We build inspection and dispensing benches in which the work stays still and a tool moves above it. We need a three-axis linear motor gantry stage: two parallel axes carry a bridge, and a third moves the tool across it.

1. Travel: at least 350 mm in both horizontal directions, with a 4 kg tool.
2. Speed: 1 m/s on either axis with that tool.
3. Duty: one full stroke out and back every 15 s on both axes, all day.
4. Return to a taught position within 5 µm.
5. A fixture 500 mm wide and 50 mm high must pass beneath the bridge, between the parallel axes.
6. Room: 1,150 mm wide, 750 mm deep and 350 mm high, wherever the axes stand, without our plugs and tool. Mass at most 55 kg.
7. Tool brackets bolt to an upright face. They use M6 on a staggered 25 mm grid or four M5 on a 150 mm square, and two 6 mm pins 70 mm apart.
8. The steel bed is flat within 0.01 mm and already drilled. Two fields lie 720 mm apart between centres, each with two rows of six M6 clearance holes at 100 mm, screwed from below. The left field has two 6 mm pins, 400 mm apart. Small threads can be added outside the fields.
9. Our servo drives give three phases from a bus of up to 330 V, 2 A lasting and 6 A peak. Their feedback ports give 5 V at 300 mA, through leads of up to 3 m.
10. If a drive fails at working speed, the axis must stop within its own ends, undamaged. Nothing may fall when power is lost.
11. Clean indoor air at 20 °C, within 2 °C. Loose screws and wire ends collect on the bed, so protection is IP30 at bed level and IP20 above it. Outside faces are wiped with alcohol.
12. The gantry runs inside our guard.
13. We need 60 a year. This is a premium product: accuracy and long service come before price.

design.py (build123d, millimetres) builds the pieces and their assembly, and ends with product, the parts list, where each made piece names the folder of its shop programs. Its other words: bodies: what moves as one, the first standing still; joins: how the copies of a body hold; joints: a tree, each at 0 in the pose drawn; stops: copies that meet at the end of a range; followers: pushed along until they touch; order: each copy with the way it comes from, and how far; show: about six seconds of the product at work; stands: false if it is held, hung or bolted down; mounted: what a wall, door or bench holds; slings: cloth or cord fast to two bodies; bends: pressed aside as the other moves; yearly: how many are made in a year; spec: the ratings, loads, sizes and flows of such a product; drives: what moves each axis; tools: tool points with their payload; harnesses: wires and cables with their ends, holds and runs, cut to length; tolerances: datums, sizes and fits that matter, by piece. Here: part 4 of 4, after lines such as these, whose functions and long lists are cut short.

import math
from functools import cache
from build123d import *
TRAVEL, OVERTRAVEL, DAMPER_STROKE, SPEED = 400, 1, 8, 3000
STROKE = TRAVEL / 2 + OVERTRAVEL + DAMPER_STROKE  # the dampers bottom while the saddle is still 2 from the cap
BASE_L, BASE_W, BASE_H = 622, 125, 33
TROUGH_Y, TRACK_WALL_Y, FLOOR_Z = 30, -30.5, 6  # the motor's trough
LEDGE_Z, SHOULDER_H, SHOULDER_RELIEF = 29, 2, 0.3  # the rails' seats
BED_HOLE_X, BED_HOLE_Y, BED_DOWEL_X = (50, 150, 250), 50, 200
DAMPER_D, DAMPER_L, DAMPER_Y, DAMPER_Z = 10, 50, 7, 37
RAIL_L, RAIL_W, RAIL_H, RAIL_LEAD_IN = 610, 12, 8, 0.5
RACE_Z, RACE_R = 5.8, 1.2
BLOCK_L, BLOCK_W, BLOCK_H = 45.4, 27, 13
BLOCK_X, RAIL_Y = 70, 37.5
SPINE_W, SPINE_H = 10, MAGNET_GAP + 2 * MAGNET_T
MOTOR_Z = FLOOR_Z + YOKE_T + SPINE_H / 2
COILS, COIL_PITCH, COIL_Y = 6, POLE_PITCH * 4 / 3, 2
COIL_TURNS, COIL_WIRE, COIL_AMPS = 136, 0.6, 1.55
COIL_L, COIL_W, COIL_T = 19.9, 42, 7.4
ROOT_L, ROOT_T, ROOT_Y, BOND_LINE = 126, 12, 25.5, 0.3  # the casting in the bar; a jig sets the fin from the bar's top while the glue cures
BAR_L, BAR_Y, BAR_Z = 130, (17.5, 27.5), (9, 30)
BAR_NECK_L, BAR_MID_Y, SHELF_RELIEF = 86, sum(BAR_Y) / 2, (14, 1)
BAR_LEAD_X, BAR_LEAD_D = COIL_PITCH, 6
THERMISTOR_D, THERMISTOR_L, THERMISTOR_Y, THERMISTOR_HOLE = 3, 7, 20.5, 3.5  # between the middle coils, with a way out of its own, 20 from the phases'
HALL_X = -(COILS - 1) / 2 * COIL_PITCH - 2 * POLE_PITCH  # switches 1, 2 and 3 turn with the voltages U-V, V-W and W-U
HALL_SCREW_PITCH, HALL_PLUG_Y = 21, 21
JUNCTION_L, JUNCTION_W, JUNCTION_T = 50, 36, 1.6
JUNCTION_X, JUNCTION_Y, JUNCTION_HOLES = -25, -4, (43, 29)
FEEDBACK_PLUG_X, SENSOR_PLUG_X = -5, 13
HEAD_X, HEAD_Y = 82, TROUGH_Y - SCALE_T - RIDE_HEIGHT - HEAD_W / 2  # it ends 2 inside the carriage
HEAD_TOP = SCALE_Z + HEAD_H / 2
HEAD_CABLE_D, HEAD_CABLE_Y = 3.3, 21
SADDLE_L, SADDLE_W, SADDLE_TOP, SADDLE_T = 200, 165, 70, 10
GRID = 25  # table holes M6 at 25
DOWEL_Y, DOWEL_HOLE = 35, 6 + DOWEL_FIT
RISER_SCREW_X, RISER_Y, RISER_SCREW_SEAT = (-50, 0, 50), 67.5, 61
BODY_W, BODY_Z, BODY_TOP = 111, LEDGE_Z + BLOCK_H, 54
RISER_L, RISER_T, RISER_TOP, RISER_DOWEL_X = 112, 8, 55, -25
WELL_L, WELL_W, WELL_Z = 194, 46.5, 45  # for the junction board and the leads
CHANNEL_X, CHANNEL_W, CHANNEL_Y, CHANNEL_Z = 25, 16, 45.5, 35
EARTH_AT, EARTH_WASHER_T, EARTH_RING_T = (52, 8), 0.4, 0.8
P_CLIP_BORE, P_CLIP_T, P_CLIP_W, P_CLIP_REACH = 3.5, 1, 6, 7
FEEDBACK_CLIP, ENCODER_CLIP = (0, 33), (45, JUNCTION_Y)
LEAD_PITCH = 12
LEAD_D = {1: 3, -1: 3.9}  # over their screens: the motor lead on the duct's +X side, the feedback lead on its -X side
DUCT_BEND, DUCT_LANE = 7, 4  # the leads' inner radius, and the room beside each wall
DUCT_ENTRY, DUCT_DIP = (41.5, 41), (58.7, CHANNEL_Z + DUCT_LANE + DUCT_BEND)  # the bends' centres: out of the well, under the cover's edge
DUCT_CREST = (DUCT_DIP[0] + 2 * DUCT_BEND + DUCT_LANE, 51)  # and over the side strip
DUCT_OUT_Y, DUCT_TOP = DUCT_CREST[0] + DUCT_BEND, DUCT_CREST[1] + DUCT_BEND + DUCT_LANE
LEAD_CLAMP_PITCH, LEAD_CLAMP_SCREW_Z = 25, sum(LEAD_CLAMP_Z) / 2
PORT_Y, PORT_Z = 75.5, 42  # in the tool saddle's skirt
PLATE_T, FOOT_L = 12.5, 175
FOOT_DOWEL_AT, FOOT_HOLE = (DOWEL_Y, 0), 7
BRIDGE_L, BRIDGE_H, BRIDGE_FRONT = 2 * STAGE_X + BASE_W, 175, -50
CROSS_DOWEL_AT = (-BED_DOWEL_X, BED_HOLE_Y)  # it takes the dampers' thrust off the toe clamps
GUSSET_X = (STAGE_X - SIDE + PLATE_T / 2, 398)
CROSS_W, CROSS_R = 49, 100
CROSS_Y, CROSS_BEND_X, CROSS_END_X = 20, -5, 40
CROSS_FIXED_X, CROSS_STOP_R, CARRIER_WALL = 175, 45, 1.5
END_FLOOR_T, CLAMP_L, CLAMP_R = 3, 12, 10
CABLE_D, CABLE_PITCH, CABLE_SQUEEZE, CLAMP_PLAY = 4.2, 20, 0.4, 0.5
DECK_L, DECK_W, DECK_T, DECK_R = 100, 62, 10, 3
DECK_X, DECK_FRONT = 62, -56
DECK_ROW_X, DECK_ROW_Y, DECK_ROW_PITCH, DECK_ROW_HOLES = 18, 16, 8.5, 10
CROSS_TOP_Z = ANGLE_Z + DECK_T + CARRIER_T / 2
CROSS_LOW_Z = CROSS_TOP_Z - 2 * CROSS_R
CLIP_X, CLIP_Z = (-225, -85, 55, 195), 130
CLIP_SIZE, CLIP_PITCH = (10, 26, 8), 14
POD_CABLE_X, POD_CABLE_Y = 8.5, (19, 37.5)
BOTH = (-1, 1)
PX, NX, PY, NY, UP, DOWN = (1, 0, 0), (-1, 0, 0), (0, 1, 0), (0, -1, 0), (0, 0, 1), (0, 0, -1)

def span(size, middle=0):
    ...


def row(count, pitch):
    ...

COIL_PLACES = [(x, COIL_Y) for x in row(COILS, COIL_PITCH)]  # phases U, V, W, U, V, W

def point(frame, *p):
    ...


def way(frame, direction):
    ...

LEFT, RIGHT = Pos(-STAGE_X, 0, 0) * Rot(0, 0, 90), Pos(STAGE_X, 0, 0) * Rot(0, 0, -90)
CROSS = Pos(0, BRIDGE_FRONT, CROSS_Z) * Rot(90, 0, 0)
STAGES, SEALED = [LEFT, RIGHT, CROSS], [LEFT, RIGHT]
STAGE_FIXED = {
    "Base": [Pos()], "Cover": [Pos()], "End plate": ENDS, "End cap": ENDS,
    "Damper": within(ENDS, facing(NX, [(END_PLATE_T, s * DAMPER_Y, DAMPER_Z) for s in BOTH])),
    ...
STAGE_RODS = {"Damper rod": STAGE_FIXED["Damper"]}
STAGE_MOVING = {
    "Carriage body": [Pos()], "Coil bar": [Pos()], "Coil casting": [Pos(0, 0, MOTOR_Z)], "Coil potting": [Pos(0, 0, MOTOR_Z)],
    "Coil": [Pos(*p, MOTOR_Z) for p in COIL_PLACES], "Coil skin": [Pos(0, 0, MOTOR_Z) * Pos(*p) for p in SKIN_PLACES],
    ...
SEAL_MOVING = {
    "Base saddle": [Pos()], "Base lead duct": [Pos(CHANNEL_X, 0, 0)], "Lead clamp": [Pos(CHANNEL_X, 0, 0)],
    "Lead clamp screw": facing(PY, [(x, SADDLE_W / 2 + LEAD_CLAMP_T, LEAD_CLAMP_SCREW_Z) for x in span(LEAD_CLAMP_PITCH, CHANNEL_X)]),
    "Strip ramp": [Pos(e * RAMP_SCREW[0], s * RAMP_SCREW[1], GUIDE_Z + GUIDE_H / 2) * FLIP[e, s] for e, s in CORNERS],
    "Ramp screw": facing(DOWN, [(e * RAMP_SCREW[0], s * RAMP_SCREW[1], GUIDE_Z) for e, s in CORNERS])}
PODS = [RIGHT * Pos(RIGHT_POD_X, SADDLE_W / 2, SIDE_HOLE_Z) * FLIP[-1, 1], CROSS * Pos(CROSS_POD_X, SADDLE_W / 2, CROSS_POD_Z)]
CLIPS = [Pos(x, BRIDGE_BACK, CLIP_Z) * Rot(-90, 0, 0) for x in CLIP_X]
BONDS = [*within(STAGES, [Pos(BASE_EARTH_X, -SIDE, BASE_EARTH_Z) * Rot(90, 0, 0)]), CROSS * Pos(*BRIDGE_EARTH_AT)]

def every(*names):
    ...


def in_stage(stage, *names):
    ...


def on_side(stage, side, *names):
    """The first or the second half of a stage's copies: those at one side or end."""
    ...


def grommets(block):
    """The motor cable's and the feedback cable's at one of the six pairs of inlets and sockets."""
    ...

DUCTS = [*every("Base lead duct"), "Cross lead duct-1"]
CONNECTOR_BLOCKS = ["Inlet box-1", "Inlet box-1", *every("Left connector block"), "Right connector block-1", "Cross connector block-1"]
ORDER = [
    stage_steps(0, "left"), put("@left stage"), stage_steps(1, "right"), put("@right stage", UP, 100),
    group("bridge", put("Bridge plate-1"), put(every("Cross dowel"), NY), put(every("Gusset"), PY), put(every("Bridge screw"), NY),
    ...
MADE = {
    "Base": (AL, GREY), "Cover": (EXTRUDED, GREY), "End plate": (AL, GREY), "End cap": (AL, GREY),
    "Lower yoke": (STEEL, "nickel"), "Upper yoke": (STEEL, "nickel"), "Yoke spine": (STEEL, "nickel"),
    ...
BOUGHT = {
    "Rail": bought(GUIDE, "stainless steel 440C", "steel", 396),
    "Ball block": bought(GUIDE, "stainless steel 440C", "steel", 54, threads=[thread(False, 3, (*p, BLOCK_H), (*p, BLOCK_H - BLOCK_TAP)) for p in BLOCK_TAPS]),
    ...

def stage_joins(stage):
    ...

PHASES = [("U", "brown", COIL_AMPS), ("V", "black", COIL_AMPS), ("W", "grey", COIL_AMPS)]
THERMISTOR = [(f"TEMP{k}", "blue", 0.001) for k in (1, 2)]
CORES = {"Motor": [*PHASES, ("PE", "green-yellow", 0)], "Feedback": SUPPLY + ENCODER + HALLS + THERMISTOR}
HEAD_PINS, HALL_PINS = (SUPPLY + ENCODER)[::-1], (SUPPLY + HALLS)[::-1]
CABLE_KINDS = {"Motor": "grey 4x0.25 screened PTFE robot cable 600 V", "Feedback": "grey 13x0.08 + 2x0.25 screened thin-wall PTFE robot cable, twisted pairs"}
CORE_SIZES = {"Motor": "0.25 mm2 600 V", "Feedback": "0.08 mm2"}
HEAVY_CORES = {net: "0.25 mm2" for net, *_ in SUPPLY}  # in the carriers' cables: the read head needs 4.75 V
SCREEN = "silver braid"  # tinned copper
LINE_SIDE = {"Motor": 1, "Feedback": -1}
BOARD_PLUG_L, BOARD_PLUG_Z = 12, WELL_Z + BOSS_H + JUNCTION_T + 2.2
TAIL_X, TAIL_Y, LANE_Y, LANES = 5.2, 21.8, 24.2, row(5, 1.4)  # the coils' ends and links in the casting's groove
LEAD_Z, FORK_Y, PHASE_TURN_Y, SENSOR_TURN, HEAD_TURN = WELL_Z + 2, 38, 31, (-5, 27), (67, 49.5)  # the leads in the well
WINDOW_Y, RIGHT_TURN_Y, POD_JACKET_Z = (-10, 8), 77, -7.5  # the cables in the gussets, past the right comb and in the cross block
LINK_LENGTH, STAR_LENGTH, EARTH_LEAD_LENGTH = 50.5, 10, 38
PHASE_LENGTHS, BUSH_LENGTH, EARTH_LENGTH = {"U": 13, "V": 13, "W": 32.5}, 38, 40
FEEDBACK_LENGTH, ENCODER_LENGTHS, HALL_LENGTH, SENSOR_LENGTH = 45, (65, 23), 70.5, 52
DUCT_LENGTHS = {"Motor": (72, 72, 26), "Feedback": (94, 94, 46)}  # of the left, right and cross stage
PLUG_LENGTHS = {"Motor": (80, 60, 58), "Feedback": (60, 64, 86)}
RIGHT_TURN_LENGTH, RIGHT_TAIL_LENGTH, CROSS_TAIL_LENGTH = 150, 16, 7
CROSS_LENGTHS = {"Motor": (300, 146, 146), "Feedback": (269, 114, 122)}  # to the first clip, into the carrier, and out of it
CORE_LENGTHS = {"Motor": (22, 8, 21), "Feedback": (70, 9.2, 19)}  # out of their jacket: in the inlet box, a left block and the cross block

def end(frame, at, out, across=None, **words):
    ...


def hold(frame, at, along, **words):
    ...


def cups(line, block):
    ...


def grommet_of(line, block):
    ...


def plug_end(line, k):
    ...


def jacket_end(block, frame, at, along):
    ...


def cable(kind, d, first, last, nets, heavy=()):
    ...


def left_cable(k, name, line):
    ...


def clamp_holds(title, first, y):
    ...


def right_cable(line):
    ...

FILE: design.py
def cross_cable(line):
    side, pitch = LINE_SIDE[line], CLIP_X[1] - CLIP_X[0]
    (rise, turn, reach), tail = CROSS_LENGTHS[line], CROSS_TAIL_LENGTH
    # The band is a free loop: toward the left it lifts off the tray, and near the travel's end its bend stops hold the cables at ten diameters
    loop = CROSS_FIXED_X + CROSS_END_X - 2 * CROSS_BEND_X + CLAMP_L + math.pi * CROSS_R
    centre = Pos(CROSS_BEND_X, CROSS_Y + side * CABLE_PITCH / 2, CROSS_LOW_Z + CROSS_R)
    bend = [point(centre * Rot(0, angle, 0), 0, 0, -CROSS_R) for angle in range(0, 181, 15)]
    clips = {f"clip{n}": hold(at, (0, -side * CLIP_PITCH / 2, CABLE_D / 2), PX, by=f"Cable clip-{n}", after=f"Cable clip-{n}") for n, at in enumerate(CLIPS, 1)}
    windows = [[-x, y, CLIP_Z + side * CLIP_PITCH / 2] for x, y in zip(GUSSET_X, WINDOW_Y)][::-1]
    over_deck = [DECK_X + DECK_ROW_X, DECK_FRONT, CROSS_TOP_Z - side * DECK_T / 2]
    entry = PODS[1] * Pos(POD_CABLE_X, POD_CABLE_Y[side < 0], POD_JACKET_Z)
    return {"name": f"Cross {line.lower()} cable", "after": "Carrier end nut-1",
            "ends": {"in": plug_end(line, 2), "jacket": jacket_end(5, entry, (0, 0, 0), UP), "out": cups(line, 5)},
            "holds": clips | clamp_holds("Cross", 2, side * CABLE_PITCH / 2) | {"block": hold(entry, (0, 0, -tail), UP, by=grommet_of(line, 5))},
            "runs": [["in", rise, *windows, "clip1", pitch, "clip2", pitch, "clip3", pitch, "clip4", turn, "fixed"],
                     ["fixed", round(loop), *bend, "moving"],
                     ["moving", reach, over_deck, "block", tail, "jacket", CORE_LENGTHS[line][2], "out"]],
            "cables": [cable(CABLE_KINDS[line], CABLE_D, "in", "jacket", CORES[line], HEAVY_CORES)],
            "wires": wires(CORES[line], "jacket", "out", CORE_SIZES[line], HEAVY_CORES)}


def wires(nets, first, second, gauge, heavy=()):
    return [[net, f"{first}.{pin}", f"{second}.{pin}", f"{heavy[net] if net in heavy else gauge} PTFE {colour}", amps]
            for pin, (net, colour, amps) in enumerate(nets, 1)]


def dressed(frame, first, length, points, last):
    return {"via": [first, length, *[point(frame, *p) for p in points], last], "dressed": True}


def twisted(*run):
    return dressed(*run) | {"cover": "twisted"}


def screened(*run):
    return dressed(*run) | {"cover": SCREEN}


def arc(centre, radius, angles):
    return [(centre[0] + radius * math.cos(math.radians(a)), centre[1] + radius * math.sin(math.radians(a))) for a in angles]


def coil_tail(stage, coil, side, z, rise=0, by="lead"):
    """A winding's start or finish, taken to leave the coil where its link begins"""
    at = COIL_PLACES[coil][0] + side * TAIL_X, TAIL_Y, MOTOR_Z + z
    return end(STAGES[stage], at, Vector(side, 0.4, rise).normalized(), on=in_stage(stage, "Coil")[coil], by=by, after=in_stage(stage, "Thermistor")[0])


def coil_links(stage, title):
    """Laid in the casting's groove, and potted there: the two coils of each phase are in series, and the three phases in star."""
    def link(name, net, colour, first, last, z, length):
        over = [(x, LANE_Y, MOTOR_Z + z) for x in row(COILS - 1, COIL_PITCH)[first:last] if last > first + 1]
        return {"name": f"{title} {name}", "after": in_stage(stage, "Thermistor")[0],
                "ends": {"first": coil_tail(stage, first, 1, z), "last": coil_tail(stage, last, -1, z)},
                "runs": [["first", length, *[point(STAGES[stage], *p) for p in over], "last"]],
                "wires": wires([(net, colour, COIL_AMPS)], "first", "last", "AWG22 600 V")}

    return [*[link(f"phase {net} link", f"{net} link", colour, k, k + 3, LANES[k], LINK_LENGTH) for k, (net, colour, _) in enumerate(PHASES)],
            *[link(f"star link {k + 1}", "star", "blue", k, k + 1, LANES[-1], STAR_LENGTH) for k in (0, 1)]]


def lead_bend(side):
    """The radius of a lead's centre line in the duct."""
    return DUCT_BEND + LEAD_D[side] / 2


def way_out(stage, line, first, points):
    """A lead's holds and runs from the well, through the duct, to its plug; all this way it has a braided screen."""
    frame, side, duct = STAGES[stage], LINE_SIDE[line], DUCTS[stage]
    x, r, bend = CHANNEL_X + side * LEAD_PITCH / 2, LEAD_D[side] / 2, lead_bend(side)
    inside, outside = DUCT_LENGTHS[line][stage], PLUG_LENGTHS[line][stage]

    def round_wall(centre, *angles):
        return [(x, *p) for p in arc(centre, bend, range(*angles))]

    points = points + round_wall(DUCT_ENTRY, 90, 0, -30)
    if stage < len(SEALED):  # under the cover's edge, then over the side strip
        clamp = f"Lead clamp-{stage + 1}"
        grip = hold(frame, (x, DUCT_OUT_Y + r, LEAD_CLAMP_SCREW_Z), DOWN, by=clamp, after=clamp)
        points, leaving = points + round_wall(DUCT_DIP, 210, 390, 30) + round_wall(DUCT_CREST, 180, 0, -30), [(x, DUCT_OUT_Y + bend, BODY_Z - DUCT_LANE)]
    else:
        y, z = DUCT_DIP[0], CHANNEL_Z + r
        grip = hold(frame, (x, y, z), PY, by=duct)
        points, leaving = points + round_wall((y, z + bend), 210, 270, 30), [(x, PORT_Y, z), (x, SADDLE_W / 2 + DUCT_LANE, CHANNEL_Z - r)]
    return {"port": grip}, [screened(frame, first, inside, points, "port") | {"in": duct},
                            {"via": ["port", outside, *[point(frame, *p) for p in leaving], "plug"], "cover": SCREEN}]


def carriage_harnesses(stage, title, plug_number):
    """The phases and each encoder pair are twisted; the leads are clipped in the carriage body's well, clear of the cover."""
    frame, clip_z = STAGES[stage], WELL_Z + P_CLIP_T + P_CLIP_BORE / 2
    sensor, head, hall, junction, earth = in_stage(stage, "Thermistor", "Encoder read head", "Hall board", "Junction board", "Earth screw")
    feedback_clip, encoder_clip = in_stage(stage, "P-clip")
    (signal_x, motor_x), turn = span(LEAD_PITCH, CHANNEL_X), lead_bend(-1)
    to_the_duct = [(*p, DUCT_ENTRY[1] + turn) for p in arc((signal_x - turn, FEEDBACK_CLIP[1] + turn), turn, range(270, 360, 30))]
    motor_holds, motor_runs = way_out(stage, "Motor", "fork", [])
    signal_holds, signal_runs = way_out(stage, "Feedback", "clip", to_the_duct)
    sensor_at, sensor_x, bush = (0, THERMISTOR_Y), JUNCTION_X + SENSOR_PLUG_X, (BAR_LEAD_X, BAR_MID_Y + 1.3)
    motor_z, (hall_side, head_side) = DUCT_ENTRY[1] + lead_bend(1), span(JUNCTION_L + 2 * BOARD_PLUG_L, JUNCTION_X)
    past_coil = {"W": [point(frame, COIL_PLACES[4][0], LANE_Y, MOTOR_Z + LANES[3])]}
    harnesses = {
        "motor lead": {
            "ends": {**{net: coil_tail(stage, coil, side, LANES[3], rise, "solder") for net, coil, side, rise in (("U", 3, 1, 0.8), ("V", 4, -1, 0.8), ("W", 5, -1, 0))},
                     "plug": plug_end("Motor", plug_number), "earth": end(frame, (*EARTH_AT, WELL_Z + EARTH_WASHER_T), NX, UP, on=earth, by="ring M3")},
            "holds": {"bush": hold(frame, (*bush, BAR_Z[1]), UP), "fork": hold(frame, (motor_x, FORK_Y, motor_z), PY), **motor_holds},
            "runs": [*[[net, length, *past_coil.get(net, []), "bush"] for net, length in PHASE_LENGTHS.items()],
                     twisted(frame, "bush", BUSH_LENGTH, [(*bush, motor_z), (motor_x, PHASE_TURN_Y, motor_z)], "fork"),
                     dressed(frame, "earth", EARTH_LENGTH, [(motor_x, y, WELL_Z + 1) for y in (EARTH_AT[1], BAR_Y[1])], "fork"),
                     *motor_runs],
            "wires": [*[[net, f"{net}.1", f"plug.{pin}", f"AWG24 600 V PTFE {colour}", amps] for pin, (net, colour, amps) in enumerate(PHASES, 1)],
                      ["PE", "earth.1", "plug.4", "AWG24 PTFE green-yellow"]]},
        "feedback lead": {
            "ends": {"board": {"board": junction, "ref": "J1"}, "plug": plug_end("Feedback", plug_number)},
            "holds": {"clip": hold(frame, (*FEEDBACK_CLIP, clip_z), PX, by=feedback_clip), **signal_holds},
            "runs": [twisted(frame, "board", FEEDBACK_LENGTH, [(JUNCTION_X + FEEDBACK_PLUG_X, FEEDBACK_CLIP[1], clip_z)], "clip"), *signal_runs],
            "wires": wires(CORES["Feedback"], "board", "plug", "AWG30")},
        "encoder lead": {
            "ends": {"head": end(frame, (HEAD_X, HEAD_CABLE_Y, HEAD_TOP), UP, on=head, by="mould"), "board": {"board": junction, "ref": "J3"},
                     "jacket": hold(frame, (CHANNEL_X, JUNCTION_Y, clip_z), NX, by="strip", on=in_stage(stage, "Carriage body")[0])},
            "holds": {"clip": hold(frame, (*ENCODER_CLIP, clip_z), NX, by=encoder_clip)},
            "runs": [dressed(frame, "head", ENCODER_LENGTHS[0], [(HEAD_X, HEAD_CABLE_Y, HEAD_TURN[1]), (HEAD_TURN[0], JUNCTION_Y, HEAD_TURN[1])], "clip"),
                     ["clip", ENCODER_CLIP[0] - CHANNEL_X, "jacket"],
                     twisted(frame, "jacket", ENCODER_LENGTHS[1], [(head_side, JUNCTION_Y, BOARD_PLUG_Z)], "board")],
            "cables": [cable("black 10x0.05 screened encoder cable, twisted pairs", HEAD_CABLE_D, "head", "jacket", HEAD_PINS)],
            "wires": wires(HEAD_PINS, "jacket", "board", "AWG30")},
        "Hall lead": {
            "ends": {"hall": {"board": hall, "ref": "J1"}, "board": {"board": junction, "ref": "J4"}},
            "runs": [twisted(frame, "hall", HALL_LENGTH, [(HALL_X, HALL_PLUG_Y - 2, LEAD_Z), (HALL_X, JUNCTION_Y, LEAD_Z), (hall_side, JUNCTION_Y, BOARD_PLUG_Z)], "board")],
            "wires": wires(HALL_PINS, "hall", "board", "AWG28")},
        "thermistor lead": {
            "ends": {"sensor": end(frame, (*sensor_at, MOTOR_Z - COIL_T / 2 + THERMISTOR_L), UP, PX, on=sensor, by="lead", pitch=0.8),
                     "board": {"board": junction, "ref": "J2", "fitted_in_place": True}},
            "runs": [dressed(frame, "sensor", SENSOR_LENGTH, [(*p, BOARD_PLUG_Z) for p in (sensor_at, SENSOR_TURN, (sensor_x, SENSOR_TURN[1]))], "board") | {"cover": "sleeve"}],
            "wires": wires(THERMISTOR, "sensor", "board", "AWG28 600 V")}}
    return [*coil_links(stage, title), *[{"name": f"{title} {name}", "after": earth, **harness} for name, harness in harnesses.items()]]


def earth_lead():
    """Bonds the cross stage's base to the bridge plate, since the anodising insulates them."""
    def ring(k, out):
        return end(BONDS[k], (0, 0, EARTH_WASHER_T), out, UP, on=f"Bonding screw-{k + 1}", by="ring M3")

    return {"name": "Bridge earth lead", "ends": {"base": ring(2, PX), "bridge": ring(3, NX)}, "runs": [["base", EARTH_LEAD_LENGTH, "bridge"]],
            "wires": [["PE", "base.1", "bridge.1", "AWG16 green-yellow"]]}


HARNESSES = [*carriage_harnesses(0, "Left", 1), *carriage_harnesses(1, "Right", 3), *carriage_harnesses(2, "Cross", 4), earth_lead(),
             *[harness for line in CORES for harness in (left_cable(0, "Left front", line), left_cable(1, "Left rear", line), right_cable(line), cross_cable(line))]]


# ---- Sizes that are held closer than the rest
def held(datums, seats=(), dowel_holes=(), user_holes=(), position=0.025):
    return {"general": "ISO 2768-mK", "datums": datums,
            "features": [*[{"at": at, "place": 0.025, "ra": 0.8} for at in seats],
                         *[{"at": at, "size": size, "position": position} for holes, size in ((dowel_holes, "H7"), (user_holes, USER_DOWEL_BAND)) for at in holes]]}


USER_DOWEL_BAND = [-0.006, 0.004]  # 6.014 to 6.024, for the user's pins
RISER_DOWELS, TABLE_DOWELS = [(RISER_DOWEL_X, s * RISER_Y, RISER_TOP + 2) for s in BOTH], [(0, s * DOWEL_Y, SADDLE_TOP - 2) for s in BOTH]
SADDLE_FACES = [(0, DOWEL_Y / 2, SADDLE_TOP), *TABLE_DOWELS], [(GRID / 2, s * RISER_Y, RISER_TOP) for s in BOTH]
FOOT_FACES = [(0, 0, 0), (BASE_W / 2, 0, 2), (0, FOOT_L / 2, 2)], [(0, 0, PLATE_T)]

TOLERANCES = {
    "Base": held([(0, RAIL_Y, 0), (0, RAIL_Y + RAIL_W / 2, LEDGE_Z + 1)], [*[(0, s * RAIL_Y, LEDGE_Z) for s in BOTH], (0, 0, FLOOR_Z)],
                 user_holes=[(e * BED_DOWEL_X, BED_HOLE_Y, 2) for e in BOTH], position=0.05),
    "Carriage body": held([(BLOCK_X, RAIL_Y, BODY_Z), (BLOCK_X, RAIL_Y + BLOCK_W / 2, BODY_Z - 2)], [(GRID / 2, s * RISER_Y, RISER_TOP) for s in BOTH],
                          [(RISER_DOWEL_X, s * RISER_Y, RISER_TOP - 2) for s in BOTH]),
    "Yoke spine": held([(GRID, 0, 0)], [(GRID, 0, SPINE_H)]),
    "Coil bar": held([(0, BAR_MID_Y, BODY_Z)], [(0, BAR_MID_Y, MOTOR_Z - ROOT_T / 2 - BOND_LINE)]),
    "Bridge plate": held([(0, 0, 0), (0, -BRIDGE_H / 2, -PLATE_T / 2)], [(0, 0, -PLATE_T)], [(*CROSS_DOWEL_AT, -2)], position=0.1),
    "Base saddle": held(*SADDLE_FACES, RISER_DOWELS + TABLE_DOWELS), "Tool saddle": held(*SADDLE_FACES, RISER_DOWELS, TABLE_DOWELS),
    "Left foot plate": held(*FOOT_FACES, [(*FOOT_DOWEL_AT, 2)], position=0.1), "Right foot plate": held(*FOOT_FACES)}

RODS = [(stage, rod, frame * at) for stage, frame in enumerate(STAGES) for rod, at in zip(in_stage(stage, "Damper rod"), STAGE_RODS["Damper rod"])]

product = {
    "name": "Dual-drive XY linear motor gantry stage",
    "yearly": 60,
    "pieces": {**{name: {"folder": name.lower().replace(" ", "_"), "material": material, "finish": finish} for name, (material, finish) in MADE.items()}, **BOUGHT},
    "bodies": {
        "frame": [],
        "bridge": [*[copy for stage in (0, 1) for copy in in_stage(stage, *STAGE_MOVING, *SEAL_MOVING)], *in_stage(2, *STAGE_FIXED),
                   "Bridge plate-1", "Left foot plate-1", "Right foot plate-1", "Carrier tray-1", "Carrier arm-1", "Right connector block-1",
                   "Right carrier end-2", "Right cable clamp-2", "Cross carrier end-1", "Cross cable clamp-1", "Cross cable carrier-1",
                   *every("Gusset", "Toe clamp", "Cable clip", "Foot screw", "Foot dowel", "Cross dowel", "Sole screw", "Bridge screw", "Gusset screw",
                          "Toe clamp screw", "Foot washer", "Sole washer", "Left connector block", "Left block bracket", "Left bracket screw", "Left block screw",
                          "Arm screw", "Tray screw", "Clip screw", "Carrier end nut"),
                   *every("Flange screw")[:2], *every("Motor socket")[:3], *every("Feedback socket")[:3], *every("Motor socket liner")[:3],
                   *every("Motor plug")[:3], *every("Feedback plug")[:3], *every("Band clamp")[1:3], *every("Band clamp")[6:],
                   *every("Band screw")[2:6], *every("Band screw")[12:], *every("Cable clamp screw")[2:6], *every("Carrier end screw")[:4],
                   *grommets(2), *grommets(3), *grommets(4), *every("Bonding lock washer")[2:], *every("Bonding screw")[2:]],
        "tool carriage": [*in_stage(2, *STAGE_MOVING), "Tool saddle-1", "Cross lead duct-1", "Cross connector block-1", "Carrier angle-1", "Perforated plate-1",
                          "Cross carrier end-2", "Cross cable clamp-2", "Motor socket-4", "Feedback socket-4", "Motor plug-4", "Feedback plug-4",
                          *every("Angle screw", "Perforated plate screw"), *every("Flange screw")[2:], "Band clamp-4", *every("Band screw")[6:8],
                          *every("Cable clamp screw")[6:], *every("Carrier end screw")[4:], *grommets(5), "Motor socket liner-4"],
        **{rod.lower(): [rod] for rod in every("Damper rod")}},
    "joins": [*[join for stage in range(len(STAGES)) for join in stage_joins(stage)],
              ["Foot dowel-1", "Left foot plate-1", "press"], ["Cross dowel-1", "Bridge plate-1", "press"],
              *[[grommet, block, "press"] for n, block in enumerate(CONNECTOR_BLOCKS) for grommet in grommets(n)],
              *[[*pair, "press"] for pair in zip(every("Motor socket liner"), every("Motor socket"))]],
    "joints": [
        {"name": "bridge axis", "type": "slide", "on": "frame", "moves": "bridge", "at": point(LEFT, 0, RAIL_Y, LEDGE_Z + RACE_Z), "axis": PY, "range": [-STROKE, STROKE]},
        {"name": "cross axis", "type": "slide", "on": "bridge", "moves": "tool carriage", "at": point(CROSS, 0, RAIL_Y, LEDGE_Z + RACE_Z), "axis": PX, "range": [-STROKE, STROKE]},
        *[{"name": rod.lower(), "type": "slide", "on": "frame" if stage < len(SEALED) else "bridge", "moves": rod.lower(),
           "at": point(at, 0, 0, DAMPER_L), "axis": way(at, DOWN), "range": [0, DAMPER_STROKE]} for stage, rod, at in RODS]],
    "followers": [{"joint": rod.lower(), "between": [rod, *in_stage(stage, "Carriage body")], "toward": -1} for stage, rod, _ in RODS],
    # A coasting axis is stopped by its dampers: four take 52 J of the loaded bridge (32.5 kg, 37 J at 1.5 m/s), two take 26 J of the
    # loaded tool (8.2 kg, 20 J at 2.2 m/s). That is at most 3.3 kN on an end plate, and 3 kN on each of its M5 screws
    "stops": [{"joint": joint, "at": e * STROKE, "between": [*in_stage(stage, "Carriage body"), in_stage(stage, "Damper rod")[e + 1]]}
              for joint, stage in (("bridge axis", 0), ("cross axis", 2)) for e in BOTH],
    # 27.5 N lasting and 98 N peak a motor; the side strips take 8 N of each base motor. The speed is that of an unloaded stage.
    # With the payload the bridge speeds up at 1.2 m/s2 lasting and 5.6 at peak, and reaches 1.5 m/s; the tool at 3.5 and 12, and reaches 2.2.
    "drives": [
        *[{"joint": "bridge axis", "by": in_stage(stage, "Lower yoke", "Coil casting"), "rated": 19.5, "peak": 90, "speed": SPEED, "brake": False} for stage in (0, 1)],
        {"joint": "cross axis", "by": in_stage(2, "Lower yoke", "Coil casting"), "rated": 27.5, "peak": 98, "speed": SPEED, "brake": False}],
    "tools": [{"on": "Tool saddle-1", "at": point(CROSS, 0, 0, SADDLE_TOP), "payload_kg": 5}],
    # Each carrier is a soft band that is fast to two bodies; it rolls between them, and none comes taut within the range
    "slings": [["Left cable carrier-1", "frame", "bridge"], ["Left cable carrier-2", "frame", "bridge"],
               ["Right cable carrier-1", "frame", "bridge"], ["Cross cable carrier-1", "bridge", "tool carriage"]],
    "bends": [[strip, guide] for stage in (0, 1) for side, strip in enumerate(in_stage(stage, "Side strip"))
              for guide in (*in_stage(stage, "Carriage body", "Base lead duct"),
                            *on_side(stage, side, "Strip ramp", "Ramp screw", "Strip shoe", "Shoe screw", "Saddle screw", "Saddle dowel"))],
    "stands": False,  # bed, bed clamps and their screws are the user's
    "mounted": ["Base-1", "Base-2", "Inlet box-1", "Right carrier end-1"],
    "harnesses": HARNESSES,
    "tolerances": TOLERANCES,
    "order": ORDER,
    "show": [{"move": {"bridge axis": -200, "cross axis": -200}, "seconds": 1}, {"move": {"cross axis": 200}, "seconds": 1.2},
             {"move": {"bridge axis": 200}, "seconds": 1.8}, {"move": {"cross axis": -200}, "seconds": 1.2},
             {"move": {"bridge axis": 0, "cross axis": 0}, "seconds": 1}],
    "spec": {"size": [1025, 670, 309],
             "grams": 45500,  # an estimate: three stages of 11.9 kg, the bridge and the carriers; it holds no oil
             "volts": 330, "watts": 200, "ip": 20,  # the base stages are IP30, but the cross stage's side slots are open
             "loads": [{"on": "Tool saddle-1", "newtons": 50, "way": DOWN, "at": point(CROSS, 0, 0, SADDLE_TOP)}],  # the rated payload's weight
             "mates": [["Tool saddle-1", "table holes M6", point(CROSS, 0, 0, SADDLE_TOP), NY]]}}
